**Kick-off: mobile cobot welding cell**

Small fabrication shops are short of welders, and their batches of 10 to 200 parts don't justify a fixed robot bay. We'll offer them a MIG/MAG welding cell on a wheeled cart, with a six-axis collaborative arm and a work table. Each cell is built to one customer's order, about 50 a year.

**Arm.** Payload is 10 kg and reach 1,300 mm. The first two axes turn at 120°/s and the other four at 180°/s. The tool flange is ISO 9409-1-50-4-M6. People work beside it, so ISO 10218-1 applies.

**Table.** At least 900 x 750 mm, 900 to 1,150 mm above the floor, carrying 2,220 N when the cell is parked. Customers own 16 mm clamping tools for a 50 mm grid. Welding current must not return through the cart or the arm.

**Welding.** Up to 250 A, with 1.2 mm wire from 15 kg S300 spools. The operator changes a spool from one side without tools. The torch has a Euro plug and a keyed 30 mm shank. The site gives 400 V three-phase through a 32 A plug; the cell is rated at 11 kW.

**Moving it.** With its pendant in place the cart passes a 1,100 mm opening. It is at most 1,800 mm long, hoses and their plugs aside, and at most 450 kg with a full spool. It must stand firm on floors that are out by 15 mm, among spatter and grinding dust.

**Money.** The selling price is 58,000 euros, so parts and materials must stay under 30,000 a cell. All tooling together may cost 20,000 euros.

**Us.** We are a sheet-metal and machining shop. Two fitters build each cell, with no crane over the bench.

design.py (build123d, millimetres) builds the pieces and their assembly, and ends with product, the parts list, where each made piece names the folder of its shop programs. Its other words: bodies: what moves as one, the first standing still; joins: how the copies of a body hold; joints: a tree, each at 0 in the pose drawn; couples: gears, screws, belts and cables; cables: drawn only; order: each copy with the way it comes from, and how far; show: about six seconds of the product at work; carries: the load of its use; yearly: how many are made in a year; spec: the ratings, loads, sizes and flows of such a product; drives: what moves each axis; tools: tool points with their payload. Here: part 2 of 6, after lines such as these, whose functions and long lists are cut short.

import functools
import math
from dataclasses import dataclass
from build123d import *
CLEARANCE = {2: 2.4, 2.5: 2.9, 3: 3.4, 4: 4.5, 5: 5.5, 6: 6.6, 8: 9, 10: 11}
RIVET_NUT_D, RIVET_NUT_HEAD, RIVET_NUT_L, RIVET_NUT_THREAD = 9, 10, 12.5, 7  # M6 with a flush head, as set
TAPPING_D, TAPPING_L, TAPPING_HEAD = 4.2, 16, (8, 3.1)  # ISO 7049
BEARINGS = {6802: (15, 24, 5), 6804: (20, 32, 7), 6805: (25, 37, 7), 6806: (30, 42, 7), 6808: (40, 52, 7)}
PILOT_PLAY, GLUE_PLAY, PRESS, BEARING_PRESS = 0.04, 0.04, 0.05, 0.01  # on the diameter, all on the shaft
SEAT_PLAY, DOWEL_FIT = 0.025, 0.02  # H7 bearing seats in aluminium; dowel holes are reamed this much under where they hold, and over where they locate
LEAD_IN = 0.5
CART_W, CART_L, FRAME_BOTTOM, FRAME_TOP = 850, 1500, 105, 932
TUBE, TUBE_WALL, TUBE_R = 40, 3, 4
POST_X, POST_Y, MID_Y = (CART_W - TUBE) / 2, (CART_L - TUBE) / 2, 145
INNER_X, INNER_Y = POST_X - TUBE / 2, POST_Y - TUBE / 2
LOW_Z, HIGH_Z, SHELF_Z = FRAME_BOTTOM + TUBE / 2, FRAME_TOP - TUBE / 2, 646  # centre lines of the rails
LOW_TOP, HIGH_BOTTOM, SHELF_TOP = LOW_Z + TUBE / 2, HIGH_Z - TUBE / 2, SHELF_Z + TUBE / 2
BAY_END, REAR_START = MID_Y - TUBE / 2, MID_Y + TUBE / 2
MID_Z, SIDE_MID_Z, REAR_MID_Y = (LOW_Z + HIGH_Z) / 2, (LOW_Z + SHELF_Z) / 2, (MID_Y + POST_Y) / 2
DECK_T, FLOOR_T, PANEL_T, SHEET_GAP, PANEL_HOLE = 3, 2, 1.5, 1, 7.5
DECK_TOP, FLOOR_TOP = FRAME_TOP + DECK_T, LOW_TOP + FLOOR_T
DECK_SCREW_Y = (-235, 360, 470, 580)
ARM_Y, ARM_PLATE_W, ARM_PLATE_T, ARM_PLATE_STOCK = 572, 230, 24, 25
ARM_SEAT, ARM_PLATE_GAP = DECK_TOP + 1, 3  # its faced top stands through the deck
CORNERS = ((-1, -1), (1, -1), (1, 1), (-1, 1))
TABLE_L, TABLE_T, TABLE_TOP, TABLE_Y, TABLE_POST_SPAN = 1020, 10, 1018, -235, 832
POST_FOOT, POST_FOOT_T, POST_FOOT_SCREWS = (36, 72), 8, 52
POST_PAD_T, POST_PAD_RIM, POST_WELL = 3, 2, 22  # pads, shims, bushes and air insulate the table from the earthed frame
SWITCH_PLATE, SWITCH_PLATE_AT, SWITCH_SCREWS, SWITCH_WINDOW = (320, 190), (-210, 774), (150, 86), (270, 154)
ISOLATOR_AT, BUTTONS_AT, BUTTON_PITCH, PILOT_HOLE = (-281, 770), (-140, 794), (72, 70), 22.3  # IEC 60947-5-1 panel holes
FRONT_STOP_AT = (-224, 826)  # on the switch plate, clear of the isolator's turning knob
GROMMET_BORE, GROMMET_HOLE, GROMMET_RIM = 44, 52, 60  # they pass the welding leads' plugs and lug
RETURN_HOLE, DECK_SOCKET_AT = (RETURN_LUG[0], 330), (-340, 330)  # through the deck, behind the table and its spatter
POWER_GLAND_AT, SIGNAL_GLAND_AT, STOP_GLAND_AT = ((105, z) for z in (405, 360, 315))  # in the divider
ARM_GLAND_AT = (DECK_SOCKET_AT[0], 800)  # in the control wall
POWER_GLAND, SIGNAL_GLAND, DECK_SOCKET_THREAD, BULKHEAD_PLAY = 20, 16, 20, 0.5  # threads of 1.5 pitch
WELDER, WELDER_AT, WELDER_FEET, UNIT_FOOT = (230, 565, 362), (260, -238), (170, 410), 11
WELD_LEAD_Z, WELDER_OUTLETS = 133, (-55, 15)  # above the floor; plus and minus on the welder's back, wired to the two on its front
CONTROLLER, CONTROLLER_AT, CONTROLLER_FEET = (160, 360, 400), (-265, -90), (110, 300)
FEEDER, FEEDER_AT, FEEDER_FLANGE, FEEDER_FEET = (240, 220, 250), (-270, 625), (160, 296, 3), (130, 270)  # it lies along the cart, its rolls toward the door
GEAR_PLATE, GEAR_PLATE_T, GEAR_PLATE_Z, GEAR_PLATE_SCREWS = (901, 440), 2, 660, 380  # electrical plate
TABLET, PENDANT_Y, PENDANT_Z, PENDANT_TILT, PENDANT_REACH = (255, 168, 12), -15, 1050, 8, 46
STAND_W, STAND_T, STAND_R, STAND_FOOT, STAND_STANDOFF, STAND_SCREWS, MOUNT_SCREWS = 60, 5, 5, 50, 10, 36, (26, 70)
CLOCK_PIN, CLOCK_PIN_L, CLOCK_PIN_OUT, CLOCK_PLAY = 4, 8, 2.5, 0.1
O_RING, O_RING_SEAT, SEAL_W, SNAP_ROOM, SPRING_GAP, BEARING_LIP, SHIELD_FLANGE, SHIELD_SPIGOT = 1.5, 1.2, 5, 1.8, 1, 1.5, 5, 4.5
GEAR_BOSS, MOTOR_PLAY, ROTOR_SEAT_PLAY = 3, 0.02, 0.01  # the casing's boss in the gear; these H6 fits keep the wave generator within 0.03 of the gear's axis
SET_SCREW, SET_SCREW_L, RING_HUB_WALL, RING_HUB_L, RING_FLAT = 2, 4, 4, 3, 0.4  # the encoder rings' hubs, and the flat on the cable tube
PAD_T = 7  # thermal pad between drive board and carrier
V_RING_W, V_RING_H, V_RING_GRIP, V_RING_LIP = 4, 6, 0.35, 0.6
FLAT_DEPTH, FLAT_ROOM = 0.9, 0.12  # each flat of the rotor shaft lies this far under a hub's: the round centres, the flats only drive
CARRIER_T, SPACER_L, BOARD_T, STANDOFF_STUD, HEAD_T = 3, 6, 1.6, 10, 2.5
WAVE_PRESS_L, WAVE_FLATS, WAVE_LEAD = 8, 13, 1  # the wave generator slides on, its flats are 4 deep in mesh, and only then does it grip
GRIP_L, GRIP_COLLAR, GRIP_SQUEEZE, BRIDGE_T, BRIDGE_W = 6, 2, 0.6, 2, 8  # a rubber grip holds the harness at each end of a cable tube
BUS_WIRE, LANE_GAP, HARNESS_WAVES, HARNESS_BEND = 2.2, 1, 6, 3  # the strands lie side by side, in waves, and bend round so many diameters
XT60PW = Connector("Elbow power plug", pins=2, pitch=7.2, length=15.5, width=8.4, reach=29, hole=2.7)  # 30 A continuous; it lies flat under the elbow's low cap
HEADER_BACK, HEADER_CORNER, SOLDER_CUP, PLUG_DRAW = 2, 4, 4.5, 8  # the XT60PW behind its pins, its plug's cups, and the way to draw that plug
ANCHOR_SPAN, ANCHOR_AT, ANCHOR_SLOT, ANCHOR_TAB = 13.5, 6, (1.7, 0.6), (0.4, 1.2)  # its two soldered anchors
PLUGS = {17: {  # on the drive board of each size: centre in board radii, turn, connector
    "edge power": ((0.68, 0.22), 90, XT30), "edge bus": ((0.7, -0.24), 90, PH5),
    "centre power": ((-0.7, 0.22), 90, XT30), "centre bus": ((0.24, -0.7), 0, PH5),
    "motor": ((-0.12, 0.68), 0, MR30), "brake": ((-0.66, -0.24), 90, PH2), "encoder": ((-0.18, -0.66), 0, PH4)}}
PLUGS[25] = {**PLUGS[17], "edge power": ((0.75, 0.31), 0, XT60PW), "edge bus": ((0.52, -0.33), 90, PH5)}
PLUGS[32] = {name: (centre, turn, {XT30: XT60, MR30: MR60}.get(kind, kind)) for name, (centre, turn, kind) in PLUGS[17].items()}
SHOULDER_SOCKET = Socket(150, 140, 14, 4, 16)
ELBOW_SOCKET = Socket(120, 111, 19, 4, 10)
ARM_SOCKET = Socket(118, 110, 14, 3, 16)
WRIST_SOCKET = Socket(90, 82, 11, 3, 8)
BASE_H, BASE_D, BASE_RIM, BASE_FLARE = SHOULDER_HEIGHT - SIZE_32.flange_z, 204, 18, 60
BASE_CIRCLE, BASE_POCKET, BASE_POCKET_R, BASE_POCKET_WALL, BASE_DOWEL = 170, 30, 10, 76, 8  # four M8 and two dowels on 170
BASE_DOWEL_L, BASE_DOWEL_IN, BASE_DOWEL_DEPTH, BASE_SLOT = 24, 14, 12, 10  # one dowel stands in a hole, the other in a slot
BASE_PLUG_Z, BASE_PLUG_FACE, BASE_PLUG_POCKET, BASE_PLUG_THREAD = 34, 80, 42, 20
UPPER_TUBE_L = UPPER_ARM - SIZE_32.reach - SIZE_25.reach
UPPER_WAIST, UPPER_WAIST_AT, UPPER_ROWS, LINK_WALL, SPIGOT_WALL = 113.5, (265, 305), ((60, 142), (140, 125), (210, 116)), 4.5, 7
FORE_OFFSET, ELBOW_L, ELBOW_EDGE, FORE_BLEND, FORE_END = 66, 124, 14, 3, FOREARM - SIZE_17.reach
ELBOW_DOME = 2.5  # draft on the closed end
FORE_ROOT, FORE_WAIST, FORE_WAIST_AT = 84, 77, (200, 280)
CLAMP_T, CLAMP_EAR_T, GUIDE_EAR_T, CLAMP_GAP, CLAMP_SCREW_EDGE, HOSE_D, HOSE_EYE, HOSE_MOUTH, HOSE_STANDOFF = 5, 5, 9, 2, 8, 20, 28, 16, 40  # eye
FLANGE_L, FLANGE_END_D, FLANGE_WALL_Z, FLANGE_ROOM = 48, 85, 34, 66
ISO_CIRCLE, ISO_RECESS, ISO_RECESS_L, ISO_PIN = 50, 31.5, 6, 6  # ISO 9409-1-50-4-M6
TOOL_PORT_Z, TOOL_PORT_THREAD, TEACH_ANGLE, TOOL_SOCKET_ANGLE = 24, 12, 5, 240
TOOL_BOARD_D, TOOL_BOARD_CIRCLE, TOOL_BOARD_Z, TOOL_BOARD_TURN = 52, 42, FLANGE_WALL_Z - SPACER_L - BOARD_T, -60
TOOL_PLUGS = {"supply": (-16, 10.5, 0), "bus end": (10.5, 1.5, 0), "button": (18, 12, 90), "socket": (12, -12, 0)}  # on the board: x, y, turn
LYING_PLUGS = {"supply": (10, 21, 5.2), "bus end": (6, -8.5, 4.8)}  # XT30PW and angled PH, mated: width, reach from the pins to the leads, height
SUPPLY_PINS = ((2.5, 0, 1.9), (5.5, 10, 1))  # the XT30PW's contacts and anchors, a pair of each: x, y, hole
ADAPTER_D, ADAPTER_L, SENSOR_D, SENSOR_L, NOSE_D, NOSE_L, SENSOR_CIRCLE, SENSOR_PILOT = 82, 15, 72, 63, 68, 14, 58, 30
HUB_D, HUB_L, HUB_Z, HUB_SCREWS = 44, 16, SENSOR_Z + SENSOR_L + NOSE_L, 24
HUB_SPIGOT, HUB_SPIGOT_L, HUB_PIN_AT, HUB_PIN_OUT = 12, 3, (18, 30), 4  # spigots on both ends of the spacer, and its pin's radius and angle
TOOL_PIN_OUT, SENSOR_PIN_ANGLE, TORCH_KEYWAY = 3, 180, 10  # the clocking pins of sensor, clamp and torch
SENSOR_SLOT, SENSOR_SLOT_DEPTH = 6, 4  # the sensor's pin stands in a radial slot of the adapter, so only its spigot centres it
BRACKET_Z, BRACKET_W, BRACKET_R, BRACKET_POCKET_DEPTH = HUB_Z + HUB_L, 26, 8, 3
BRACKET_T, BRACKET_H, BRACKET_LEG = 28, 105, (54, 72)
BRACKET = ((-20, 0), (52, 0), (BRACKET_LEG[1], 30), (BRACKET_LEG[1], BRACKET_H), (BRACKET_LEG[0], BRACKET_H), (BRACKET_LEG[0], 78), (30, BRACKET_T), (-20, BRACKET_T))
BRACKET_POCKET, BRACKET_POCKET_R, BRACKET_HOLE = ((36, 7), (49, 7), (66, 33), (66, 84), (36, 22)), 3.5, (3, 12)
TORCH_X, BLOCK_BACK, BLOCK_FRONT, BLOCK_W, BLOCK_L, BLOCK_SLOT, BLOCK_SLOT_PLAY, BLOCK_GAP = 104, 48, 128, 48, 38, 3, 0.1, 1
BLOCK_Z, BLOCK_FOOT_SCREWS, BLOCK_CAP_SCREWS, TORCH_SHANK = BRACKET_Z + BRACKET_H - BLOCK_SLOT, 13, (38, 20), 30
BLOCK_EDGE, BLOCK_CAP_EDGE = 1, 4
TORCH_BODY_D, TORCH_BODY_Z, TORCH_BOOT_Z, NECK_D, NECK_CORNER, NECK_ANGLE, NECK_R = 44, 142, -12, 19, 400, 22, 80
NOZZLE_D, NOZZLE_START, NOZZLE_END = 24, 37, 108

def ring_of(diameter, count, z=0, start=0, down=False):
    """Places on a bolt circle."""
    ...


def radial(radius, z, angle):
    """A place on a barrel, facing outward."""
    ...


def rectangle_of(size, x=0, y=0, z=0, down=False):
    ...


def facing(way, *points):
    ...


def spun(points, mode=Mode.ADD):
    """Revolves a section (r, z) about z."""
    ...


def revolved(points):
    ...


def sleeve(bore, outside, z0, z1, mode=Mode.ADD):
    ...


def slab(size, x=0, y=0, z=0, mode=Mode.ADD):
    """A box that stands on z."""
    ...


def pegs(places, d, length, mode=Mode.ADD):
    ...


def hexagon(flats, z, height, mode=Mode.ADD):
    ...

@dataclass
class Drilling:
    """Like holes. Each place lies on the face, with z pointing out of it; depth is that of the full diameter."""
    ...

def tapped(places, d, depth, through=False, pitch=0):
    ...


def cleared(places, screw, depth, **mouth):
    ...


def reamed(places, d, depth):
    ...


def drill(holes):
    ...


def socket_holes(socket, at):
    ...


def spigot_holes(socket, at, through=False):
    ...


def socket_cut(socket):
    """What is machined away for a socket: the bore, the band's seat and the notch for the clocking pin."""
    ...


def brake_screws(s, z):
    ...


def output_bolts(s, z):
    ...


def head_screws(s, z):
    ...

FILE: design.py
def make_harness_bridge(s):
    """Holds the harness's rear grip, over the middle of the drive board."""
    with BuildPart() as bridge:
        with BuildSketch() as outline:
            SlotCenterToCenter(s.post_circle, BRIDGE_W)
            Circle((s.tube_bore + BRIDGE_W) / 2)
            fillet(outline.vertices().sort_by_distance((0, 0))[:4], BRIDGE_W / 2)
            Circle(s.tube_bore / 2, mode=Mode.SUBTRACT)
            with GridLocations(s.post_circle, 0, 2, 1):
                Circle(CLEARANCE[s.screw] / 2, mode=Mode.SUBTRACT)
        extrude(amount=BRIDGE_T)
    return bridge.part


def board_at(s):
    """The drive board's parts face the cap."""
    return Pos(0, 0, s.board_top) * Rot(180, 0, 0)


def plug_at(s, name):
    (x, y), turn, _ = PLUGS[s.gear][name]
    return Pos(round(x * s.board_d / 2, 1), round(y * s.board_d / 2, 1), s.board_z) * Rot(0, 0, turn) * Rot(180, 0, 0)


def plug_pins(kind, at=Pos()):
    return [at * Pos(kind.pitch * (k - (kind.pins - 1) / 2), 0, -BOARD_T) for k in range(kind.pins)]


def plug_anchors(at=Pos()):
    return [at * Pos(side * ANCHOR_SPAN / 2, ANCHOR_AT, -BOARD_T) for side in (-1, 1)]


def make_drive_board(s):
    with BuildPart() as board:
        with BuildSketch():
            Circle(s.board_d / 2)
            Circle(s.board_hole / 2, mode=Mode.SUBTRACT)
            with PolarLocations(s.post_circle / 2, 4, 45):
                Circle(s.screw / 2 + 0.1, mode=Mode.SUBTRACT)
        extrude(amount=BOARD_T)
        for name, (_, _, kind) in PLUGS[s.gear].items():
            at = board_at(s).inverse() * plug_at(s, name)
            if kind.hole:
                pegs(plug_pins(kind, at), kind.hole, BOARD_T, Mode.SUBTRACT)
            if kind is XT60PW:
                with BuildSketch(*plug_anchors(at)):
                    SlotOverall(*ANCHOR_SLOT, rotation=90)
                extrude(amount=BOARD_T, mode=Mode.SUBTRACT)
    return board.part


# ================================================================ inside a joint: bought units
def roller_race(s, play=0):
    """The vee of the crossed rollers, between the bearing's two rings."""
    r, z, half = s.out_d / 2, s.gear_z + s.ring_t / 2 + 1.5, s.ring_t / 6
    return [(r + play, z - half + play), (r - half + 2 * play, z), (r + play, z + half - play)]


def make_output_bearing(s):
    r = s.out_d / 2 + 0.05
    with BuildPart() as ring:
        spun([(r, s.boss_z + 2), *roller_race(s, 0.05), (r, s.gear_z + s.ring_t), (s.ring_pilot / 2, s.gear_z + s.ring_t, LEAD_IN), (s.ring_pilot / 2, s.boss_z + 2)])
        pegs(ring_of(s.ring_circle, s.bolts, s.gear_z, 180 / s.bolts), CLEARANCE[s.bolt], s.ring_t, Mode.SUBTRACT)
    return ring.part


def make_flexspline(s):
    """The recess in its flange is the gear's pilot."""
    r, z = s.wave_d / 2 + 0.05, s.boss_z
    with BuildPart() as hat:
        spun([(r, z, 0.4), (s.casing_d / 2, z), (s.casing_d / 2, s.gear_z, 0.3), (s.ring_pilot / 2, s.gear_z, LEAD_IN), (s.ring_pilot / 2, z + 2), (s.out_d / 2 + 2, z + 2),
              (s.out_d / 2, z + 0.9), (r + 0.9, z + 0.9), (r + 0.9, s.wave_z + 1), (r, s.wave_z + 1)])
        pegs(ring_of(s.ring_circle, s.bolts, s.gear_z, 180 / s.bolts), CLEARANCE[s.bolt], GEAR_BOSS + 2, Mode.SUBTRACT)
    return hat.part


def make_circular_spline(s):
    r = s.wave_d / 2 + 1.05
    with BuildPart() as ring:
        spun([(r + 1.5, s.boss_z + 3), (s.out_d / 2, s.boss_z + 3), *roller_race(s), (s.out_d / 2, s.out_z, 0.3), (r, s.out_z), (r, s.wave_z - 12), (r + 1.5, s.wave_z - 14)])
        pegs(output_bolts(s, s.out_z - 2.4 * s.bolt), s.bolt, 2.4 * s.bolt, Mode.SUBTRACT)
    return ring.part


def add_flats(s, z0, z1):
    """The two flats in a hub's bore."""
    with BuildSketch(Plane.XY.offset(z0)) as lands:
        Circle(s.shaft_end / 2 + 0.5)
        Rectangle(s.shaft_end - 2 * (FLAT_DEPTH - FLAT_ROOM), s.shaft_end + 2, mode=Mode.SUBTRACT)
    extrude(lands.sketch, z1 - z0)


def make_wave_generator(s):
    r, z = s.shaft_end / 2, s.wave_z - WAVE_FLATS
    with BuildPart() as cam:
        spun([(r, s.boss_z, 0.3), (r + 3.5, s.boss_z), (r + 3.5, s.wave_z), (r, s.wave_z)])
        sleeve(s.shaft_end, s.wave_d, s.wave_z - s.wave_d / 6, s.wave_z)
        add_flats(s, z, s.wave_z)
        spun([(0, z), (r - 0.1, z), (r - 0.1 - WAVE_LEAD, z + WAVE_LEAD), (0, z + WAVE_LEAD)], Mode.SUBTRACT)  # lead-in on the flats
    return cam.part


def make_stator(s):
    with BuildPart() as stator:
        sleeve(s.rotor_d + 1, s.stator_d - GLUE_PLAY, s.stack_z, s.stack_top)
        spun([(s.rotor_d / 2 + 1.5, s.stack_z - s.coil, 1.5), (s.stator_d / 2 - 2, s.stack_z - s.coil, 1.5), (s.stator_d / 2 - 2, s.stack_top + s.coil, 1.5), (s.rotor_d / 2 + 1.5, s.stack_top + s.coil, 1.5)])
    return stator.part


def make_rotor(s):
    with BuildPart() as rotor:
        sleeve(s.rotor_seat, s.rotor_d, s.stack_z - 1, s.stack_top)
    return rotor.part


def make_shaft_seal(s):
    r, rim, z = BEARINGS[s.bearing][0] / 2, BEARINGS[s.bearing][1] / 2 + 0.05, s.seal_z
    return revolved([(r + 0.8, z), (rim, z), (rim, z + SEAL_W), (rim - 1, z + SEAL_W), (rim - 1, z + 1), (r + 1.6, z + 1), (r + 0.9, z + 3.4), (r - 0.1, z + 3)])


def o_ring_bore(s):
    return s.casing_d - 6


def make_o_ring(bore):
    with BuildPart() as ring:
        Torus((bore + O_RING) / 2, O_RING / 2)
    return ring.part


def make_v_ring(s):
    """On the cable tube, with its back against the output flange; its lip keeps the gear's grease out of the hollow rotor shaft."""
    r, z = s.tube_end / 2 + 0.5, s.wave_z  # drawn free: its bore under the tube, its lip past the face that it runs on
    return revolved([(r - V_RING_GRIP, z + V_RING_H), (r + V_RING_W, z + V_RING_H), (r + V_RING_W, z + 2.6), (r + 2, z + 2.6), (r + V_RING_W, z + 0.8),
                     (r + V_RING_W, z - V_RING_LIP), (r + V_RING_W - 1.2, z - V_RING_LIP), (r - V_RING_GRIP, z + 2)])


def make_wave_spring(s):
    outside = BEARINGS[s.bearing][1]
    with BuildPart() as spring:  # drawn as the ring that it fills, 0.2 higher than its gap
        sleeve(outside - 5, outside - 0.5, s.rear_bearing_z - SPRING_GAP, s.rear_bearing_z + 0.2)
    return spring.part


def make_brake(s):
    with BuildPart() as brake:
        sleeve(s.shaft_end + 8, s.brake_d, s.brake_z, s.shield_z)
        sleeve(0, s.brake_circle - 2 * s.screw + 1, s.shield_z - 4.1, s.shield_z - 1.9, Mode.SUBTRACT)
        pegs(brake_screws(s, s.shield_z), CLEARANCE[s.screw], s.brake_l, Mode.SUBTRACT)
    return brake.part


def make_brake_disc(s):
    """It floats along the shaft's flats."""
    with BuildPart() as disc:
        sleeve(s.shaft_end, s.shaft_end + 7, s.brake_z, s.shield_z - 1)
        sleeve(s.shaft_end, s.brake_circle - 2 * s.screw, s.shield_z - 4, s.shield_z - 2)
        add_flats(s, s.brake_z, s.brake_z + 7)
    return disc.part


def motor_ring_screw(s):
    """Where the set screw's tip bears on the shaft's flat."""
    return radial(s.shaft_end / 2 - FLAT_DEPTH, (s.shaft_z + s.hub_z) / 2, 180)


def output_ring_screw(s):
    """Where the set screw's tip bears on the cable tube's flat."""
    return radial(s.tube_end / 2 - RING_FLAT, s.track_z - RING_HUB_L / 2, 180)


def make_motor_encoder_ring(s):
    with BuildPart() as ring:
        sleeve(s.shaft_end, s.encoder_d, s.shaft_z, s.hub_z)
        sleeve(s.shaft_bore + 1, s.encoder_d, s.shaft_z - 0.5, s.shaft_z)  # it stops on the shaft's end
        sleeve(s.encoder_d - 9, s.encoder_d, s.track_z, s.shaft_z)
        add_flats(s, s.shaft_z, s.hub_z)
        pegs([motor_ring_screw(s)], SET_SCREW, s.encoder_d / 2, Mode.SUBTRACT)
    return ring.part


def make_output_encoder_ring(s):
    with BuildPart() as ring:
        sleeve(s.tube_end + PILOT_PLAY, s.encoder_d - 11, s.track_z, s.shaft_z - 1)
        sleeve(s.tube_end + PILOT_PLAY, s.ring_hub, s.track_z - RING_HUB_L, s.track_z)
        pegs([output_ring_screw(s)], SET_SCREW, s.encoder_d / 2, Mode.SUBTRACT)
    return ring.part


def make_encoder_head(s):
    with BuildPart() as head:
        sleeve(s.ring_hub + 1, s.encoder_d + 5, s.carrier_top, s.carrier_top + HEAD_T)
        pegs(head_screws(s, s.carrier_top + HEAD_T), 2, HEAD_T, Mode.SUBTRACT)
    return head.part


def make_standoff(s):
    length = s.shield_z - s.carrier_top
    with BuildPart() as standoff:
        hexagon(s.screw + 2.5, 0, length)
        sleeve(0, s.screw, -STANDOFF_STUD, 0)
        sleeve(0, s.screw, length - 8, length, Mode.SUBTRACT)
    return standoff.part


def make_spacer(d):
    return revolved([(d / 2 + 0.15, 0), (d, 0), (d, SPACER_L), (d / 2 + 0.15, SPACER_L)])


def pad_size(s):
    """Under the three half bridges, from the carrier's boss to the motor plug's pins."""
    return round(0.35 * s.board_d), round(plug_at(s, "motor").position.Y - s.carrier_boss / 2 - 3), PAD_T


def make_thermal_pad(s):
    with BuildPart() as pad:
        slab(pad_size(s), plug_at(s, "motor").position.X, (s.carrier_boss + pad_size(s)[1] + 1) / 2, s.carrier_z - PAD_T)
    return pad.part


def make_plug(kind):
    """An upright header with its plug in it."""
    with BuildPart() as plug:
        slab((kind.length, kind.width, kind.reach - 3))
        slab((kind.length - 1, kind.width - 1, kind.reach))
        slab((1.5, 1, kind.reach - 1), y=kind.width / 2 - 0.5)
        if kind.hole:
            pegs(plug_pins(kind), kind.hole - 0.2, BOARD_T)
    return plug.part


def make_elbow_power_plug():
    """An XT60PW header with its plug in it: the leads leave along the board."""
    kind = XT60PW
    body = HEADER_BACK + kind.reach - SOLDER_CUP
    with BuildPart() as plug:
        slab((kind.length, body, kind.width), y=body / 2 - HEADER_BACK)
        chamfer(plug.edges().filter_by(Axis.Z).group_by(Axis.Y)[0], HEADER_CORNER)
        pegs(facing((0, -1, 0), *((p.position.X, kind.reach, kind.width / 2) for p in plug_pins(kind))), SOLDER_CUP, SOLDER_CUP)
        pegs(plug_pins(kind), kind.hole - 0.2, BOARD_T)
        with Locations(*plug_anchors()):
            Box(*ANCHOR_TAB, BOARD_T, align=(Align.CENTER, Align.CENTER, Align.MIN))
    return plug.part


def make_harness_grip(s):
    """It opens over the three strands, and its seat squeezes it onto them; the collar takes their pull."""
    r, collar = (s.tube_bore + GRIP_SQUEEZE) / 2, s.tube_bore / 2 + GRIP_COLLAR
    with BuildPart() as grip:  # drawn free outside, with its slits shut
        spun([(0, -GRIP_L), (r, -GRIP_L, 1), (r, 0), (collar, 0), (collar, GRIP_COLLAR, LEAD_IN), (0, GRIP_COLLAR)])
        for lane, d in ((1, s.tube_wire), (0, s.tube_wire), (-1, BUS_WIRE)):
            pegs([Pos(0, lane * s.lane, -GRIP_L)], d, GRIP_L + GRIP_COLLAR, Mode.SUBTRACT)
    return grip.part


# ================================================================ base and links
BASE_SOCKET_AT = Pos(0, 0, BASE_H) * Rot(180, 0, 0)


def base_section():
    k = SHOULDER_SOCKET
    return [(BASE_D / 2, 0, 1), (BASE_D / 2, BASE_RIM), (k.outside / 2, BASE_FLARE), (k.outside / 2, BASE_H - k.band), (k.seat / 2, BASE_H - k.band), (k.seat / 2, BASE_H),
            (k.bore / 2, BASE_H, LEAD_IN), (k.bore / 2, BASE_H - k.depth), (k.throat / 2, BASE_H - k.depth), (k.throat / 2, 0, 1)]


def base_pockets():
    """Angle, distance of the wall, width and floor of the four bolt pockets and of the connector's."""
    return [(45 + 90 * k, BASE_POCKET_WALL, BASE_POCKET, BASE_RIM) for k in range(4)] + [(180, BASE_PLUG_FACE, BASE_PLUG_POCKET + BASE_POCKET_R, BASE_RIM - 2)]


BASE_PLUG_AT = radial(BASE_PLUG_FACE, BASE_PLUG_Z, 180)


def base_holes():
    return [cleared(ring_of(BASE_CIRCLE, 4, 0, 45, down=True), 8, BASE_RIM), reamed(ring_of(BASE_CIRCLE, 1, 0, 90, down=True), BASE_DOWEL + DOWEL_FIT, BASE_DOWEL_DEPTH),
            tapped([BASE_PLUG_AT], BASE_PLUG_THREAD, BASE_PLUG_FACE - SHOULDER_SOCKET.throat / 2 + 1, through=True, pitch=1.5), *socket_holes(SHOULDER_SOCKET, BASE_SOCKET_AT)]


def base_slot():
    with BuildSketch() as outline:
        with Locations((0, -BASE_CIRCLE / 2)):
            SlotOverall(BASE_SLOT, BASE_DOWEL + DOWEL_FIT, rotation=90)
    return outline.sketch


def make_base():
    with BuildPart() as base:
        spun(base_section())
        for angle, wall, width, floor in base_pockets():
            with BuildSketch(Plane.XY.offset(floor)):
                with Locations(Rot(0, 0, angle) * Pos(wall + 25, 0)):
                    RectangleRounded(50, width, BASE_POCKET_R)
            extrude(amount=BASE_H, mode=Mode.SUBTRACT)
        add(BASE_SOCKET_AT * socket_cut(SHOULDER_SOCKET), mode=Mode.SUBTRACT)
        extrude(base_slot(), BASE_DOWEL_DEPTH, mode=Mode.SUBTRACT)
        drill(base_holes())
    return base.part


def upper_arm_curve(inset=0, z0=0, z1=UPPER_TUBE_L):
    """Flare, straight waist and slight swell to the elbow."""
    waist = [(UPPER_WAIST / 2 - inset, z) for z in UPPER_WAIST_AT]
    start, end = (SHOULDER_SOCKET.outside / 2 - inset - z0 * 0.04, z0), (ARM_SOCKET.outside / 2 - inset, z1)
    Spline(start, *((d / 2 - inset, z) for z, d in UPPER_ROWS), waist[0], tangents=((-0.03, 1), (0, 1)))
    Line(*waist)
    Spline(waist[1], end, tangents=((0, 1), (0.01, 1)))
    return start, end


def upper_arm_body(stock=0):
    low, high = SHOULDER_SOCKET, ARM_SOCKET
    r0, r1 = (k.outside / 2 if stock else k.spigot / 2 for k in (low, high))
    z0, z1 = 0.5 - low.depth - stock, UPPER_TUBE_L + high.depth - 0.5 + stock
    with BuildPart() as body:
        with BuildSketch(Plane.XZ):
            with BuildLine():
                start, end = upper_arm_curve()
                Polyline(end, *([] if stock else [(r1, end[1]), (r1, z1 - 0.8)]), (r1 - 0.8 * (not stock), z1), (0, z1), (0, z0), (r0 - 0.8 * (not stock), z0), *([] if stock else [(r0, z0 + 0.8), (r0, 0)]), start)
            make_face()
        revolve(axis=Axis.Z)
    return body.part


def upper_arm_room(past=1):
    r0, r1 = (k.bore / 2 - SPIGOT_WALL for k in (SHOULDER_SOCKET, ARM_SOCKET))
    z0, z1 = -SHOULDER_SOCKET.depth - past, UPPER_TUBE_L + ARM_SOCKET.depth + past
    with BuildPart() as room:
        with BuildSketch(Plane.XZ):
            with BuildLine():
                start, end = upper_arm_curve(LINK_WALL, 30, UPPER_TUBE_L - 30)
                Polyline(end, (r1, UPPER_TUBE_L - 3), (r1, z1), (0, z1), (0, z0), (r0, z0), (r0, 3), start)
            make_face()
        revolve(axis=Axis.Z)
    return room.part


UPPER_ARM_ENDS = ((SHOULDER_SOCKET, Rot(180, 0, 0)), (ARM_SOCKET, Pos(0, 0, UPPER_TUBE_L)))


def upper_arm_holes():
    return [pattern for socket, at in UPPER_ARM_ENDS for pattern in spigot_holes(socket, at, through=True)]


def make_upper_arm():
    with BuildPart() as arm:
        add(upper_arm_body())
        add(upper_arm_room(), mode=Mode.SUBTRACT)
        drill(upper_arm_holes())
    return arm.part


FORE_TUBE_AT = Pos(0, 0, FORE_OFFSET) * Rot(0, 90, 0)
FORE_SPIGOT_AT = FORE_TUBE_AT * Pos(0, 0, FORE_END)


def forearm_tube(inset, end, *tip):
    """The tapered tube along its own z, from the elbow's axis to end, and on through the corners of tip."""
    waist = [(FORE_WAIST / 2 - inset, z) for z in FORE_WAIST_AT]
    root, last = (FORE_ROOT / 2 - inset, ELBOW_SOCKET.outside / 2 + 10), (WRIST_SOCKET.outside / 2 - inset, end)
    with BuildPart() as tube:
        with BuildSketch(Plane.XZ):
            with BuildLine():
                Spline(root, waist[0], tangents=((-0.02, 1), (0, 1)))
                Line(*waist)
                Spline(waist[1], last, tangents=((0, 1), (0.02, 1)))
                Polyline(last, *tip, (0, tip[-1][1]), (0, 0), (root[0], 0), root)
            make_face()
        revolve(axis=Axis.Z)
    return FORE_TUBE_AT * tube.part


def elbow_drum(inset, z0, mouth=()):
    r, top = ELBOW_SOCKET.outside / 2 - inset, ELBOW_L - ELBOW_DOME - inset
    with BuildPart() as drum:
        with BuildSketch(Plane.XZ) as section:
            Polygon((0, z0), *(mouth or [(r, z0)]), (r, top), (0, top + ELBOW_DOME), align=None)
            fillet(section.vertices().sort_by_distance((r, top))[0], ELBOW_EDGE - inset)
        revolve(axis=Axis.Z)
    return drum.part.rotate(Axis.Z, 180)


def forearm_body(stock=0):
    r, z = WRIST_SOCKET.spigot / 2, FORE_END + WRIST_SOCKET.depth - 0.5
    tip = [(WRIST_SOCKET.outside / 2, z + stock)] if stock else [(r, FORE_END), (r, z - 0.8), (r - 0.8, z)]
    with BuildPart() as body:
        add(elbow_drum(0, -stock))
        add(forearm_tube(0, FORE_END, *tip))
        fillet([e for e in body.edges().filter_by(GeomType.BSPLINE) if e.bounding_box().size.Y > 1 and e.bounding_box().max.X < ELBOW_SOCKET.outside], FORE_BLEND)
    return body.part


def forearm_room(past=1):
    k, bore = ELBOW_SOCKET, WRIST_SOCKET.bore / 2 - SPIGOT_WALL
    with BuildPart() as room:
        add(elbow_drum(LINK_WALL, -past, [(k.throat / 2, -past), (k.throat / 2, k.depth + 3), (k.outside / 2 - LINK_WALL, k.depth + 8)]))
        add(forearm_tube(LINK_WALL, FORE_END - 30, (bore, FORE_END - 3), (bore, FORE_END + WRIST_SOCKET.depth + past)))
    return room.part


def forearm_holes():
    return [*socket_holes(ELBOW_SOCKET, Pos()), *spigot_holes(WRIST_SOCKET, FORE_SPIGOT_AT, through=True)]


def make_forearm():
    with BuildPart() as arm:
        add(forearm_body())
        add(forearm_room(), mode=Mode.SUBTRACT)
        add(socket_cut(ELBOW_SOCKET), mode=Mode.SUBTRACT)
        drill(forearm_holes())
    return arm.part


def clamp_screws(ears, y):
    return facing((0, 1, 0), *((side * (ears - CLAMP_SCREW_EDGE), y, 0) for side in (-1, 1)))


def make_hose_clamp(tube, width, ears, eye):
    """Half a clamp, on the +y side of its link; the half with the eye guides the torch hose."""
    with BuildPart() as half:
        with BuildSketch(Plane.XZ):
            RectangleRounded(2 * ears, width, 4)
        extrude(amount=CLAMP_GAP / 2 + (GUIDE_EAR_T if eye else CLAMP_EAR_T), both=True)
        with BuildSketch():
            Circle(tube / 2 + CLAMP_T)
            if eye:
                Rectangle(12, tube / 2 + HOSE_STANDOFF, align=(Align.CENTER, Align.MIN))
                with Locations((0, tube / 2 + HOSE_STANDOFF)):
                    Circle(HOSE_EYE / 2 + CLAMP_T)
                    Circle(HOSE_EYE / 2, mode=Mode.SUBTRACT)
                    throat = math.sqrt(HOSE_EYE**2 - HOSE_MOUTH**2) / 2 + 1  # the hose is pressed in through a flared mouth
                    half_mouth = [(HOSE_MOUTH / 2, 0), (HOSE_MOUTH / 2, throat), (HOSE_MOUTH / 2 + 6, throat + 10)]
                    Polygon(*half_mouth, *((-x, y) for x, y in half_mouth[::-1]), align=None, mode=Mode.SUBTRACT)
        extrude(amount=width / 2, both=True)
        Cylinder(tube / 2, width, mode=Mode.SUBTRACT)
        split(bisect_by=Plane.XZ.offset(-CLAMP_GAP / 2), keep=Keep.BOTTOM)
        pegs(clamp_screws(ears, 0), 0.8 * TAPPING_D if eye else CLEARANCE[4], CLAMP_GAP + GUIDE_EAR_T, Mode.SUBTRACT)
    return half.part


def make_arm_receptacle():
    """The base's connector, with the arm cable's plug on it."""
    with BuildPart() as plug:
        spun([(0, -12), (BASE_PLUG_THREAD / 2, -12), (BASE_PLUG_THREAD / 2, 0), (15, 0), (15, 5), (13, 5), (13, 34), (16, 34, 1), (16, 58, 1), (13, 58), (13, 84), (9, 88), (9, 104), (0, 104)])
    return plug.part

# ================================================================ tool flange, torch holder and torch
def tool_flange_section():
    k = WRIST_SOCKET
    return [(k.seat / 2, 0), (k.seat / 2, k.band), (k.outside / 2, k.band), (k.outside / 2, FLANGE_WALL_Z), (FLANGE_END_D / 2, FLANGE_L, 1.5), (ISO_RECESS / 2, FLANGE_L, LEAD_IN),
            (ISO_RECESS / 2, FLANGE_L - ISO_RECESS_L), (8, FLANGE_L - ISO_RECESS_L), (8, FLANGE_WALL_Z), (FLANGE_ROOM / 2, FLANGE_WALL_Z), (FLANGE_ROOM / 2, k.depth), (k.bore / 2, k.depth), (k.bore / 2, 0, LEAD_IN)]


def tool_port(angle):
    return radial(WRIST_SOCKET.outside / 2, TOOL_PORT_Z, angle)


def tool_flange_holes():
    return [tapped(ring_of(ISO_CIRCLE, 4, FLANGE_L, 45), 6, FLANGE_L - FLANGE_WALL_Z, through=True), reamed(ring_of(ISO_CIRCLE, 1, FLANGE_L), ISO_PIN, 8),
            tapped([tool_port(TEACH_ANGLE), tool_port(TOOL_SOCKET_ANGLE)], TOOL_PORT_THREAD, (WRIST_SOCKET.outside - FLANGE_ROOM) / 2 + 1, through=True, pitch=1), *socket_holes(WRIST_SOCKET, Pos())]


def tool_board_screws(z):
    return ring_of(TOOL_BOARD_CIRCLE, 3, z, TOOL_BOARD_TURN, down=True)


def tool_board_holes():
    return [tapped(tool_board_screws(FLANGE_WALL_Z), 3, 6)]


def make_tool_flange():
    with BuildPart() as flange:
        spun(tool_flange_section())
        add(socket_cut(WRIST_SOCKET), mode=Mode.SUBTRACT)
        drill(tool_flange_holes() + tool_board_holes())
    return flange.part


TOOL_BOARD_AXES = Rot(0, 0, TOOL_BOARD_TURN)
TOOL_BOARD_AT = TOOL_BOARD_AXES * Pos(0, 0, TOOL_BOARD_Z + BOARD_T) * Rot(180, 0, 0)


def tool_plug_at(name):
    x, y, turn = TOOL_PLUGS[name]
    return TOOL_BOARD_AXES * Pos(x, y, TOOL_BOARD_Z) * Rot(0, 0, turn) * Rot(180, 0, 0)


def supply_pins(at=Pos()):
    """Places and hole of each pair."""
    return [([at * Pos(side * x, y, -BOARD_T) for side in (-1, 1)], hole) for x, y, hole in SUPPLY_PINS]


def make_tool_board():
    """The last node of the bus: it reads the teach button and the tool socket, and feeds the socket with 12 V."""
    with BuildPart() as board:
        Cylinder(TOOL_BOARD_D / 2, BOARD_T, align=(Align.CENTER, Align.CENTER, Align.MIN))
        pegs([TOOL_BOARD_AT.inverse() * p for p in tool_board_screws(TOOL_BOARD_Z + BOARD_T)], 3.2, BOARD_T, Mode.SUBTRACT)
        for pins, hole in supply_pins(TOOL_BOARD_AT.inverse() * tool_plug_at("supply")):
            pegs(pins, hole, BOARD_T, Mode.SUBTRACT)
    return board.part


def make_lying_plug(name):
    """An angled header with its plug in it: the leads leave along the board."""
    width, reach, height = LYING_PLUGS[name]
    rim = math.copysign(1.5, reach)
    with BuildPart() as plug:
        slab((width, abs(reach), height), y=reach / 2 - rim)
        slab((width - 1, abs(reach), height - 1), y=reach / 2, z=0.5)
        if name == "supply":
            slab((2 * SUPPLY_PINS[1][0] + 2, 3, 2), y=SUPPLY_PINS[1][1])
            for pins, hole in supply_pins():
                pegs(pins, hole - 0.2, BOARD_T)
    return plug.part


def make_tool_port(height):
    """The teach button or the M8 tool socket, in an M12 body."""
    return revolved([(0, -12), (TOOL_PORT_THREAD / 2, -12), (TOOL_PORT_THREAD / 2, 0), (8, 0), (8, 2, 0.8), (5, 2), (5, height, 0.5), (0, height)])


def adapter_section():
    spigot = (ISO_RECESS - PILOT_PLAY) / 2
    return [(spigot, 1 - ISO_RECESS_L, LEAD_IN), (spigot, 0), (ADAPTER_D / 2, 0, 1), (ADAPTER_D / 2, ADAPTER_L, 1.5), (SENSOR_PILOT / 2, ADAPTER_L, LEAD_IN),
            (SENSOR_PILOT / 2, ADAPTER_L - 4), (0, ADAPTER_L - 4), (0, 1 - ISO_RECESS_L)]


def sensor_screws(z):
    return ring_of(SENSOR_CIRCLE, 4, z, 22.5)


SENSOR_PIN = ring_of(SENSOR_CIRCLE, 1, 0, SENSOR_PIN_ANGLE, down=True)


def adapter_slot():
    with BuildSketch() as outline:
        with PolarLocations(SENSOR_CIRCLE / 2, 1, SENSOR_PIN_ANGLE):
            SlotOverall(SENSOR_SLOT, CLOCK_PIN + DOWEL_FIT)
    return outline.sketch


def pin_seats(places):
    """Where clocking pins are pressed in."""
    return reamed(places, CLOCK_PIN - DOWEL_FIT, CLOCK_PIN_L - TOOL_PIN_OUT + 0.5)


def adapter_holes():
    return [cleared(ring_of(ISO_CIRCLE, 4, ADAPTER_L, 45), 6, ADAPTER_L, counterbore=(11, 7)), tapped(sensor_screws(ADAPTER_L), 4, 9), reamed(ring_of(ISO_CIRCLE, 1, 0, down=True), ISO_PIN - DOWEL_FIT, 8)]


def make_adapter():
    with BuildPart() as adapter:
        spun(adapter_section())
        extrude(Plane.XY.offset(ADAPTER_L) * adapter_slot(), -SENSOR_SLOT_DEPTH, mode=Mode.SUBTRACT)
        drill(adapter_holes())
    return adapter.part


def make_shock_sensor():
    with BuildPart() as sensor:
        spun([(0, -3), ((SENSOR_PILOT - PILOT_PLAY) / 2, -3, LEAD_IN), ((SENSOR_PILOT - PILOT_PLAY) / 2, 0), (SENSOR_D / 2, 0, 1), (SENSOR_D / 2, SENSOR_L, 1), (0, SENSOR_L)])
        for angle in (0, 55):  # lands for the button box and the type plate
            with Locations(Rot(0, 0, angle)):
                slab((6, 40, SENSOR_L - 16), x=SENSOR_D / 2 + 1, mode=Mode.SUBTRACT)
        pegs([radial(SENSOR_D / 2 - 2, SENSOR_L - 9, 55)], 5, 3, Mode.SUBTRACT)
        pegs(sensor_screws(0), CLEARANCE[4], SENSOR_L, Mode.SUBTRACT)
        pegs(sensor_screws(SENSOR_L - 10), 7.5, 10, Mode.SUBTRACT)
        drill([pin_seats(SENSOR_PIN)])
    return sensor.part


def hub_screws(z):
    return ring_of(HUB_SCREWS, 2, z)


def hub_pin(z, down=False):
    return ring_of(2 * HUB_PIN_AT[0], 1, z, HUB_PIN_AT[1], down)


def hub_seat(z, down=False):
    """The holes that take one of the spacer's spigots and one end of its pin."""
    return [reamed(ring_of(0, 1, z, down=down), HUB_SPIGOT, HUB_SPIGOT_L + 1), reamed(hub_pin(z, down), CLOCK_PIN + DOWEL_FIT, HUB_PIN_OUT + 1)]


def make_sensor_nose():
    with BuildPart() as nose:
        spun([(0, SENSOR_L), (NOSE_D / 2, SENSOR_L), (NOSE_D / 2, SENSOR_L + NOSE_L, 0.5), (0, SENSOR_L + NOSE_L)])
        pegs(sensor_screws(SENSOR_L), 7.5, NOSE_L, Mode.SUBTRACT)
        pegs(hub_screws(SENSOR_L + 1), 6, NOSE_L, Mode.SUBTRACT)
        drill(hub_seat(SENSOR_L + NOSE_L))
    return nose.part


def make_guide_button():
    with BuildPart() as box:
        slab((22, 38, SENSOR_L - 19), x=SENSOR_D / 2 + 9, z=2)
        fillet(box.edges().filter_by(Axis.Z).group_by(Axis.X)[-1], 4)
        pegs([radial(SENSOR_D / 2 + 20, 28, 0)], 16, 8)
    return box.part


def hub_section():
    spigot = (HUB_SPIGOT - PILOT_PLAY) / 2
    return [(0, -HUB_SPIGOT_L), (spigot, -HUB_SPIGOT_L, LEAD_IN), (spigot, 0), (HUB_D / 2, 0, LEAD_IN), (HUB_D / 2, HUB_L, LEAD_IN),
            (spigot, HUB_L), (spigot, HUB_L + HUB_SPIGOT_L, LEAD_IN), (0, HUB_L + HUB_SPIGOT_L)]


def hub_holes():
    return [cleared(hub_screws(HUB_L), 6, HUB_L), reamed(hub_pin(HUB_L), CLOCK_PIN - DOWEL_FIT, HUB_L + 1.5)]


def make_bracket_spacer():
    with BuildPart() as hub:
        spun(hub_section())
        drill(hub_holes())
    return hub.part


def foot_screws(z):
    return [Pos(sum(BRACKET_LEG) / 2, side * BLOCK_FOOT_SCREWS / 2, z) for side in (-1, 1)]


def foot_pin(z, down=False):
    return ring_of(sum(BRACKET_LEG), 1, z, down=down)


def bracket_holes():
    return [Drilling(facing((0, 1, 0), (BRACKET_HOLE[0], BRACKET_W / 2, BRACKET_HOLE[1])), 5, BRACKET_W + 0.5), cleared(hub_screws(BRACKET_T), 6, BRACKET_T), tapped(foot_screws(BRACKET_H), 5, 13),
            pin_seats(foot_pin(BRACKET_H)), *hub_seat(0, down=True)]


def bracket_outline():
    with BuildSketch() as outline:
        Polygon(*BRACKET, align=None)
        fillet([outline.vertices().sort_by_distance(BRACKET[k])[0] for k in (5, 6)], BRACKET_R)
    return outline.sketch


def bracket_pocket():
    with BuildSketch() as outline:
        Polygon(*BRACKET_POCKET, align=None)
        fillet(outline.vertices(), BRACKET_POCKET_R)
    return outline.sketch


def make_torch_bracket():
    with BuildPart() as bracket:
        extrude(Plane.XZ * bracket_outline(), BRACKET_W / 2, both=True)
        for side in (-1, 1):
            extrude(Plane.XZ.offset(side * BRACKET_W / 2) * bracket_pocket(), BRACKET_POCKET_DEPTH, both=True, mode=Mode.SUBTRACT)
        drill(bracket_holes())
    return bracket.part


def block_cap_screws(x):
    return facing((1, 0, 0), *((x, i * BLOCK_CAP_SCREWS[0] / 2, (BLOCK_L + j * BLOCK_CAP_SCREWS[1]) / 2) for i, j in CORNERS))


def clamp_outline(x0, x1):
    """Either half of the torch clamp, seen along the torch."""
    with BuildSketch() as outline:
        with Locations(((x0 + x1) / 2, 0)):
            Rectangle(x1 - x0, BLOCK_W)
        end, edge = (0, BLOCK_EDGE) if x0 < TORCH_X else (-1, BLOCK_CAP_EDGE)
        chamfer(outline.vertices().group_by(Axis.X)[end], edge)
        with Locations((TORCH_X, 0)):
            Circle(TORCH_SHANK / 2, mode=Mode.SUBTRACT)
    return outline.sketch


TORCH_KEY = facing((1, 0, 0), (TORCH_X - TORCH_SHANK / 2, 0, BLOCK_L / 2))  # a pin in the seat, for the keyway in the torch's shank


def block_holes():
    return [cleared(foot_screws(BLOCK_L), 5, BLOCK_L - BLOCK_SLOT, counterbore=(9.5, 10)), tapped(block_cap_screws(TORCH_X - BLOCK_GAP / 2), 4, 11),
            reamed(foot_pin(BLOCK_SLOT, down=True), CLOCK_PIN + DOWEL_FIT, TOOL_PIN_OUT + 1), pin_seats(TORCH_KEY)]


def make_torch_clamp():
    with BuildPart() as block:
        extrude(clamp_outline(BLOCK_BACK, TORCH_X - BLOCK_GAP / 2), BLOCK_L)
        slab((BRACKET_LEG[1] - BRACKET_LEG[0] + BLOCK_SLOT_PLAY, BLOCK_W, BLOCK_SLOT), x=sum(BRACKET_LEG) / 2, mode=Mode.SUBTRACT)
        drill(block_holes())
    return block.part


def block_cap_holes():
    return [cleared(block_cap_screws(BLOCK_FRONT), 4, BLOCK_FRONT - TORCH_X, counterbore=(7.5, 4.5))]


def make_torch_clamp_cap():
    with BuildPart() as cap:
        extrude(clamp_outline(TORCH_X + BLOCK_GAP / 2, BLOCK_FRONT), BLOCK_L)
        drill(block_cap_holes())
    return cap.part


NOZZLE_AT = Pos(0, 0, NECK_CORNER) * Rot(0, -NECK_ANGLE, 0)


def make_torch_body():
    """The insulated handle, with its shank in the clamp."""
    r = TORCH_BODY_D / 2
    with BuildPart() as body:
        spun([(0, TORCH_BODY_Z), (r, TORCH_BODY_Z), (r, BLOCK_Z, 2), (TORCH_SHANK / 2, BLOCK_Z), (TORCH_SHANK / 2, BLOCK_Z + BLOCK_L - 1), (0, BLOCK_Z + BLOCK_L - 1)])
        slab((16, 22, 56), x=r + 5, z=BLOCK_Z - 72)
        fillet(body.faces().sort_by(Axis.X)[-1].edges(), 3)
        slab((2 * TOOL_PIN_OUT + 1, CLOCK_PIN + DOWEL_FIT, TORCH_KEYWAY), x=-TORCH_SHANK / 2, z=BLOCK_Z + (BLOCK_L - TORCH_KEYWAY) / 2, mode=Mode.SUBTRACT)
    return body.part


def make_torch_collar():
    r = TORCH_BODY_D / 2 + 2
    return revolved([(0, TORCH_BODY_Z - 14), (r, TORCH_BODY_Z - 14, 2), (r, TORCH_BODY_Z, 1), (0, TORCH_BODY_Z)])


def make_torch_boot():
    z = TORCH_BODY_Z - 14
    with BuildPart() as boot:
        spun([(0, TORCH_BOOT_Z), (HOSE_D / 2 + 1.5, TORCH_BOOT_Z), (16, z - 45), (19, z - 42), (19, z), (0, z)])
        slab((26, 16, 18), x=24, z=z - 30)
        pegs(facing((0, 1, 0), (28, -13, z - 21)), 10, 26)
    return boot.part


def make_torch_neck():
    with BuildPart() as neck:
        with BuildLine(Plane.XZ):
            end = (NOZZLE_AT * Pos(0, 0, NOZZLE_START - 7)).position
            FilletPolyline((0, BLOCK_Z + BLOCK_L - 1), (0, NECK_CORNER), (end.X, end.Z), radius=NECK_R)
        with BuildSketch(Plane.XY.offset(BLOCK_Z + BLOCK_L - 1)):
            Circle(NECK_D / 2)
        sweep()
        add(NOZZLE_AT * revolved([(0, NOZZLE_START - 17), (13, NOZZLE_START - 17, 2), (13, NOZZLE_START - 7), (0, NOZZLE_START - 7)]))
    return neck.part


def make_nozzle_insulator():
    return revolved([(0, NOZZLE_START - 7), (11, NOZZLE_START - 7), (11, NOZZLE_START), (10, NOZZLE_START), (10, NOZZLE_START + 20), (0, NOZZLE_START + 20)])


def make_nozzle():
    r = NOZZLE_D / 2
    return revolved([(10, NOZZLE_START), (r, NOZZLE_START), (r, NOZZLE_END - 36), (9, NOZZLE_END - 12), (9, NOZZLE_END), (7.5, NOZZLE_END), (7.5, NOZZLE_END - 12), (10, NOZZLE_END - 36)])


def make_contact_tip():
    return revolved([(0.6, NOZZLE_START + 20), (6, NOZZLE_START + 20), (6, NOZZLE_END - 30), (4, NOZZLE_END - 30), (4, NOZZLE_END - 2, 2), (0.6, NOZZLE_END - 2)])


# ================================================================ cart: screws, in the cart's frame
UP, DOWN, FRONT, REAR, LEFT, RIGHT = (0, 0, 1), (0, 0, -1), (0, -1, 0), (0, 1, 0), (-1, 0, 0), (1, 0, 0)
PANEL_ROWS = (LOW_Z, MID_Z, HIGH_Z)
TABLE_POSTS = [(i * POST_X, TABLE_Y + j * TABLE_POST_SPAN / 2) for i, j in CORNERS]

FRONT_SCREWS = facing(FRONT, *((x, -CART_L / 2, z) for x in (-POST_X, -POST_X / 2, 0) for z in PANEL_ROWS if (x, z) != (-POST_X / 2, MID_Z)))
REAR_SCREWS = facing(REAR, *((x, CART_L / 2, z) for x in (-POST_X, 0, POST_X) for z in PANEL_ROWS if (x, z) != (0, MID_Z)))
LEFT_SCREWS = facing(LEFT, *((-CART_W / 2, y, z) for y in (-POST_Y, MID_Y, POST_Y) for z in PANEL_ROWS), *((-CART_W / 2, (MID_Y - POST_Y) / 2, z) for z in (LOW_Z, HIGH_Z)))
RIGHT_SCREWS = facing(RIGHT, *((CART_W / 2, y, z) for y in (MID_Y, REAR_MID_Y, POST_Y) for z in (LOW_Z, SIDE_MID_Z, SHELF_Z) if (y, z) != (REAR_MID_Y, SIDE_MID_Z)))
DECK_SCREWS = facing(UP, *((i * POST_X, y, FRAME_TOP) for i in (-1, 1) for y in DECK_SCREW_Y), *((i * (INNER_X - TUBE / 2), j * POST_Y, FRAME_TOP) for i, j in CORNERS))
POST_SCREWS = facing(UP, *((x, y + j * POST_FOOT_SCREWS / 2, FRAME_TOP) for x, y in TABLE_POSTS for j in (-1, 1)))
POST_WELLS = facing(UP, *((x, y, FRAME_TOP) for x, y in TABLE_POSTS))
STAND_FOOT_SCREWS = facing(UP, *((-POST_X, PENDANT_Y + j * STAND_SCREWS / 2, FRAME_TOP) for j in (-1, 1)))
FEEDER_SCREWS = rectangle_of(FEEDER_FEET[::-1], *FEEDER_AT, LOW_TOP)
GEAR_PLATE_AT = Plane((-TUBE / 2, (MID_Y - POST_Y) / 2, GEAR_PLATE_Z), x_dir=FRONT, z_dir=LEFT).location
GEAR_SCREWS = [GEAR_PLATE_AT * p for p in rectangle_of((MID_Y + POST_Y, GEAR_PLATE_SCREWS))]
FEEDER_WAYS = [(-100, 0, 0) if p.position.X < FEEDER_AT[0] else (0, 300, 0) for p in FEEDER_SCREWS]  # out of the frame, past the feeder
OPEN_NUTS = FRONT_SCREWS + REAR_SCREWS + LEFT_SCREWS + RIGHT_SCREWS + DECK_SCREWS + POST_SCREWS + STAND_FOOT_SCREWS + GEAR_SCREWS
RIVET_NUTS = OPEN_NUTS + FEEDER_SCREWS


# ================================================================ cart: frame
def upright(x, y, z, turn=0):
    return Pos(x, y, z) * Rot(0, 0, turn)


def across(x, y, z):
    return Pos(x, y, z) * Rot(0, 90, 0)


def along(x, y, z):
    return Pos(x, y, z) * Rot(-90, 0, 0)


POST_L, MID_POST_L, BEARER_X = FRAME_TOP - FRAME_BOTTOM, HIGH_BOTTOM - LOW_TOP, (ARM_PLATE_W + TUBE) / 2
MEMBERS = {  # length, and where each copy starts
    "Left corner post": (POST_L, [upright(-POST_X, -POST_Y, FRAME_BOTTOM), upright(-POST_X, POST_Y, FRAME_BOTTOM, -90)]),
    "Bay corner post": (POST_L, [upright(POST_X, -POST_Y, FRAME_BOTTOM)]),
    "Rear right post": (POST_L, [upright(POST_X, POST_Y, FRAME_BOTTOM)]),
    "Front middle post": (MID_POST_L, [upright(0, -POST_Y, LOW_TOP)]),
    "Centre post": (MID_POST_L, [upright(0, MID_Y, LOW_TOP)]),
    "Left middle post": (MID_POST_L, [upright(-POST_X, MID_Y, LOW_TOP)]),
    "Right middle post": (MID_POST_L, [upright(POST_X, MID_Y, LOW_TOP)]),
    "Front bottom rail": (2 * INNER_X, [across(-INNER_X, -POST_Y, LOW_Z)]),
    "Front top rail": (2 * INNER_X, [across(-INNER_X, -POST_Y, HIGH_Z)]),
    "Rear bottom rail": (2 * INNER_X, [across(-INNER_X, POST_Y, LOW_Z)]),
    "Rear top rail": (2 * INNER_X, [across(-INNER_X, POST_Y, HIGH_Z)]),
    "Left bottom rail": (2 * INNER_Y, [along(-POST_X, -INNER_Y, LOW_Z)]),
    "Left top rail": (2 * INNER_Y, [along(-POST_X, -INNER_Y, HIGH_Z)]),
    "Right bottom rail": (2 * INNER_Y, [along(POST_X, -INNER_Y, LOW_Z)]),
    "Right top rail": (2 * INNER_Y, [along(POST_X, -INNER_Y, HIGH_Z)]),
    "Cross rail": (2 * INNER_X, [across(-INNER_X, MID_Y, LOW_Z), across(-INNER_X, MID_Y, HIGH_Z)]),
    "Spine rail": (INNER_Y + BAY_END, [along(0, -INNER_Y, LOW_Z), along(0, -INNER_Y, HIGH_Z)]),
    "Right shelf rail": (INNER_Y - REAR_START, [along(POST_X, REAR_START, SHELF_Z)]),
    "Bearer": (INNER_Y - REAR_START, [along(-POST_X, REAR_START, SHELF_Z), along(-BEARER_X, REAR_START, HIGH_Z), along(BEARER_X, REAR_START, HIGH_Z)]),
    "Feeder bearer": (INNER_Y - REAR_START, [along(FEEDER_AT[0] + FEEDER_FEET[1] / 2, REAR_START, LOW_Z)]),
    "Bay rail": (INNER_X - TUBE / 2, [across(TUBE / 2, MID_Y, SHELF_Z)])}


def lies_on(place, length, at):
    own = (at.inverse() * place).position
    return 0 < own.Z < length and math.hypot(own.X, own.Y) < TUBE / 2 + 0.1


def member_holes(name):
    length, (at, *_) = MEMBERS[name]

    def on_it(places):
        return [at.inverse() * p for p in places if lies_on(p, length, at)]

    holes = [Drilling(on_it(RIVET_NUTS), RIVET_NUT_D, TUBE_WALL + 0.5, sink=RIVET_NUT_HEAD), Drilling(on_it(POST_WELLS), POST_WELL, TUBE_WALL + 0.5)]
    return [h for h in holes if h.places]


def make_member(name):
    with BuildPart() as tube:
        with BuildSketch():
            RectangleRounded(TUBE, TUBE, TUBE_R)
            RectangleRounded(TUBE - 2 * TUBE_WALL, TUBE - 2 * TUBE_WALL, TUBE_R - TUBE_WALL, mode=Mode.SUBTRACT)
        extrude(amount=MEMBERS[name][0])
        drill(member_holes(name))
    return tube.part


# ================================================================ cart: plates and panels, each flat on its own z = 0
def flat(outline, thickness, holes=()):
    with BuildPart() as plate:
        extrude(outline, thickness)
        drill(holes)
    return plate.part


def field(x0, x1, y0, y1, corner=0, mode=Mode.ADD):
    with Locations(((x0 + x1) / 2, (y0 + y1) / 2)):
        return RectangleRounded(x1 - x0, y1 - y0, corner, mode=mode) if corner else Rectangle(x1 - x0, y1 - y0, mode=mode)


def pierce(points, d):
    with Locations(*points):
        Circle(d / 2, mode=Mode.SUBTRACT)


def spots(places, at=Pos()):
    """Where places fall on a sheet."""
    return [tuple((at.inverse() * p).position)[:2] for p in places]


def notch_posts(*centres):
    with Locations(*centres):
        Rectangle(TUBE + 2 * SHEET_GAP, TUBE + 2 * SHEET_GAP, mode=Mode.SUBTRACT)


FRONT_AT = Plane((0, -CART_L / 2, 0), x_dir=RIGHT, z_dir=FRONT).location
REAR_AT = Plane((0, CART_L / 2, 0), x_dir=LEFT, z_dir=REAR).location
LEFT_AT = Plane((-CART_W / 2, 0, 0), x_dir=FRONT, z_dir=LEFT).location
RIGHT_AT = Plane((CART_W / 2, 0, 0), x_dir=REAR, z_dir=RIGHT).location
DIVIDER_AT = Plane((TUBE / 2 - TUBE_R - PANEL_T, 0, 0), x_dir=REAR, z_dir=RIGHT).location
WALL_AT = Plane((0, REAR_START - TUBE_R, 0), x_dir=RIGHT, z_dir=FRONT).location
SWITCH_AT = FRONT_AT * Pos(*SWITCH_PLATE_AT, PANEL_T)
SWITCH_PLATE_SCREWS = [Pos(i * SWITCH_SCREWS[0], j * SWITCH_SCREWS[1]) for i in (-1, 0, 1) for j in (-1, 0, 1) if i or j]
PILOTS = [Pos(ISOLATOR_AT[0] - SWITCH_PLATE_AT[0], ISOLATOR_AT[1] - SWITCH_PLATE_AT[1]), *rectangle_of(BUTTON_PITCH, BUTTONS_AT[0] - SWITCH_PLATE_AT[0], BUTTONS_AT[1] - SWITCH_PLATE_AT[1])]
FRONT_STOP = Pos(FRONT_STOP_AT[0] - SWITCH_PLATE_AT[0], FRONT_STOP_AT[1] - SWITCH_PLATE_AT[1])
UNIT_SCREWS = [p for size, at in ((WELDER_FEET, WELDER_AT), (CONTROLLER_FEET, CONTROLLER_AT)) for p in rectangle_of(size, *at, LOW_TOP, down=True)]
ALL_POSTS = [*((i * POST_X, y) for i in (-1, 1) for y in (-POST_Y, MID_Y, POST_Y)), (0, -POST_Y), (0, MID_Y)]


def on_left(at):
    return LEFT_AT * Pos(-at[0], at[1], PANEL_T)


def make_floor():
    with BuildSketch() as outline:
        field(TUBE_R - CART_W / 2, CART_W / 2 - TUBE_R, TUBE_R - CART_L / 2, CART_L / 2 - TUBE_R)
        notch_posts(*ALL_POSTS)
        pierce(spots(UNIT_SCREWS), PANEL_HOLE)
        pierce(spots(FEEDER_SCREWS), RIVET_NUT_HEAD + 3)
    return flat(outline.sketch, FLOOR_T)


SHELF_PLUGS = rectangle_of((2 * POST_X, INNER_Y - REAR_START - 2 * TUBE), y=REAR_MID_Y)  # the shelf is held by them on the router, then plug welded to its rails


def make_shelf():
    with BuildSketch() as outline:
        field(TUBE_R - CART_W / 2, CART_W / 2 - TUBE_R, REAR_START + SHEET_GAP, INNER_Y - SHEET_GAP, 2)
        field(TUBE / 2 + SHEET_GAP, INNER_X - SHEET_GAP, BAY_END + TUBE_R, REAR_START + 2 * SHEET_GAP)
        pierce(spots(SHELF_PLUGS), PANEL_HOLE)
        pierce([RETURN_HOLE], GROMMET_HOLE)
    return flat(outline.sketch, PANEL_T)


def make_divider():
    with BuildSketch() as outline:
        field(-INNER_Y, BAY_END, FLOOR_TOP, HIGH_BOTTOM, 2)
        pierce([POWER_GLAND_AT], POWER_GLAND + BULKHEAD_PLAY)
        pierce([SIGNAL_GLAND_AT, STOP_GLAND_AT], SIGNAL_GLAND + BULKHEAD_PLAY)
    return flat(outline.sketch, PANEL_T)


BAY_WALL_HOLES = [(WELDER_AT[0] + x, FLOOR_TOP + WELD_LEAD_Z) for x in WELDER_OUTLETS]  # in line with the welder's rear outlets


def make_bay_wall():
    with BuildSketch() as outline:
        field(TUBE / 2, INNER_X, FLOOR_TOP, SHELF_Z - TUBE / 2, 2)
        pierce(BAY_WALL_HOLES, GROMMET_HOLE)
    return flat(outline.sketch, PANEL_T)


def make_control_wall():
    with BuildSketch() as outline:
        field(-INNER_X, -TUBE / 2, FLOOR_TOP, HIGH_BOTTOM, 2)
        pierce([ARM_GLAND_AT], POWER_GLAND + BULKHEAD_PLAY)
    return flat(outline.sketch, PANEL_T)


def base_bolts(z):
    return [Pos(0, ARM_Y) * p for p in ring_of(BASE_CIRCLE, 4, z, 45)]


def base_dowels(z):
    return [Pos(0, ARM_Y) * p for p in ring_of(BASE_CIRCLE, 2, z, 90)]


def make_deck():
    with BuildSketch() as outline:
        RectangleRounded(CART_W + 2 * PANEL_T, CART_L + 4 * PANEL_T, TUBE_R)
        pierce(spots(DECK_SCREWS + POST_SCREWS + STAND_FOOT_SCREWS), PANEL_HOLE)
        pierce(spots(POST_WELLS), POST_WELL)
        with Locations((0, ARM_Y)):
            RectangleRounded(ARM_PLATE_W + 2 * ARM_PLATE_GAP, ARM_PLATE_W + 2 * ARM_PLATE_GAP, 10, mode=Mode.SUBTRACT)
        pierce([RETURN_HOLE], GROMMET_HOLE)
        pierce([DECK_SOCKET_AT], DECK_SOCKET_THREAD + BULKHEAD_PLAY)
    return flat(outline.sketch, DECK_T)
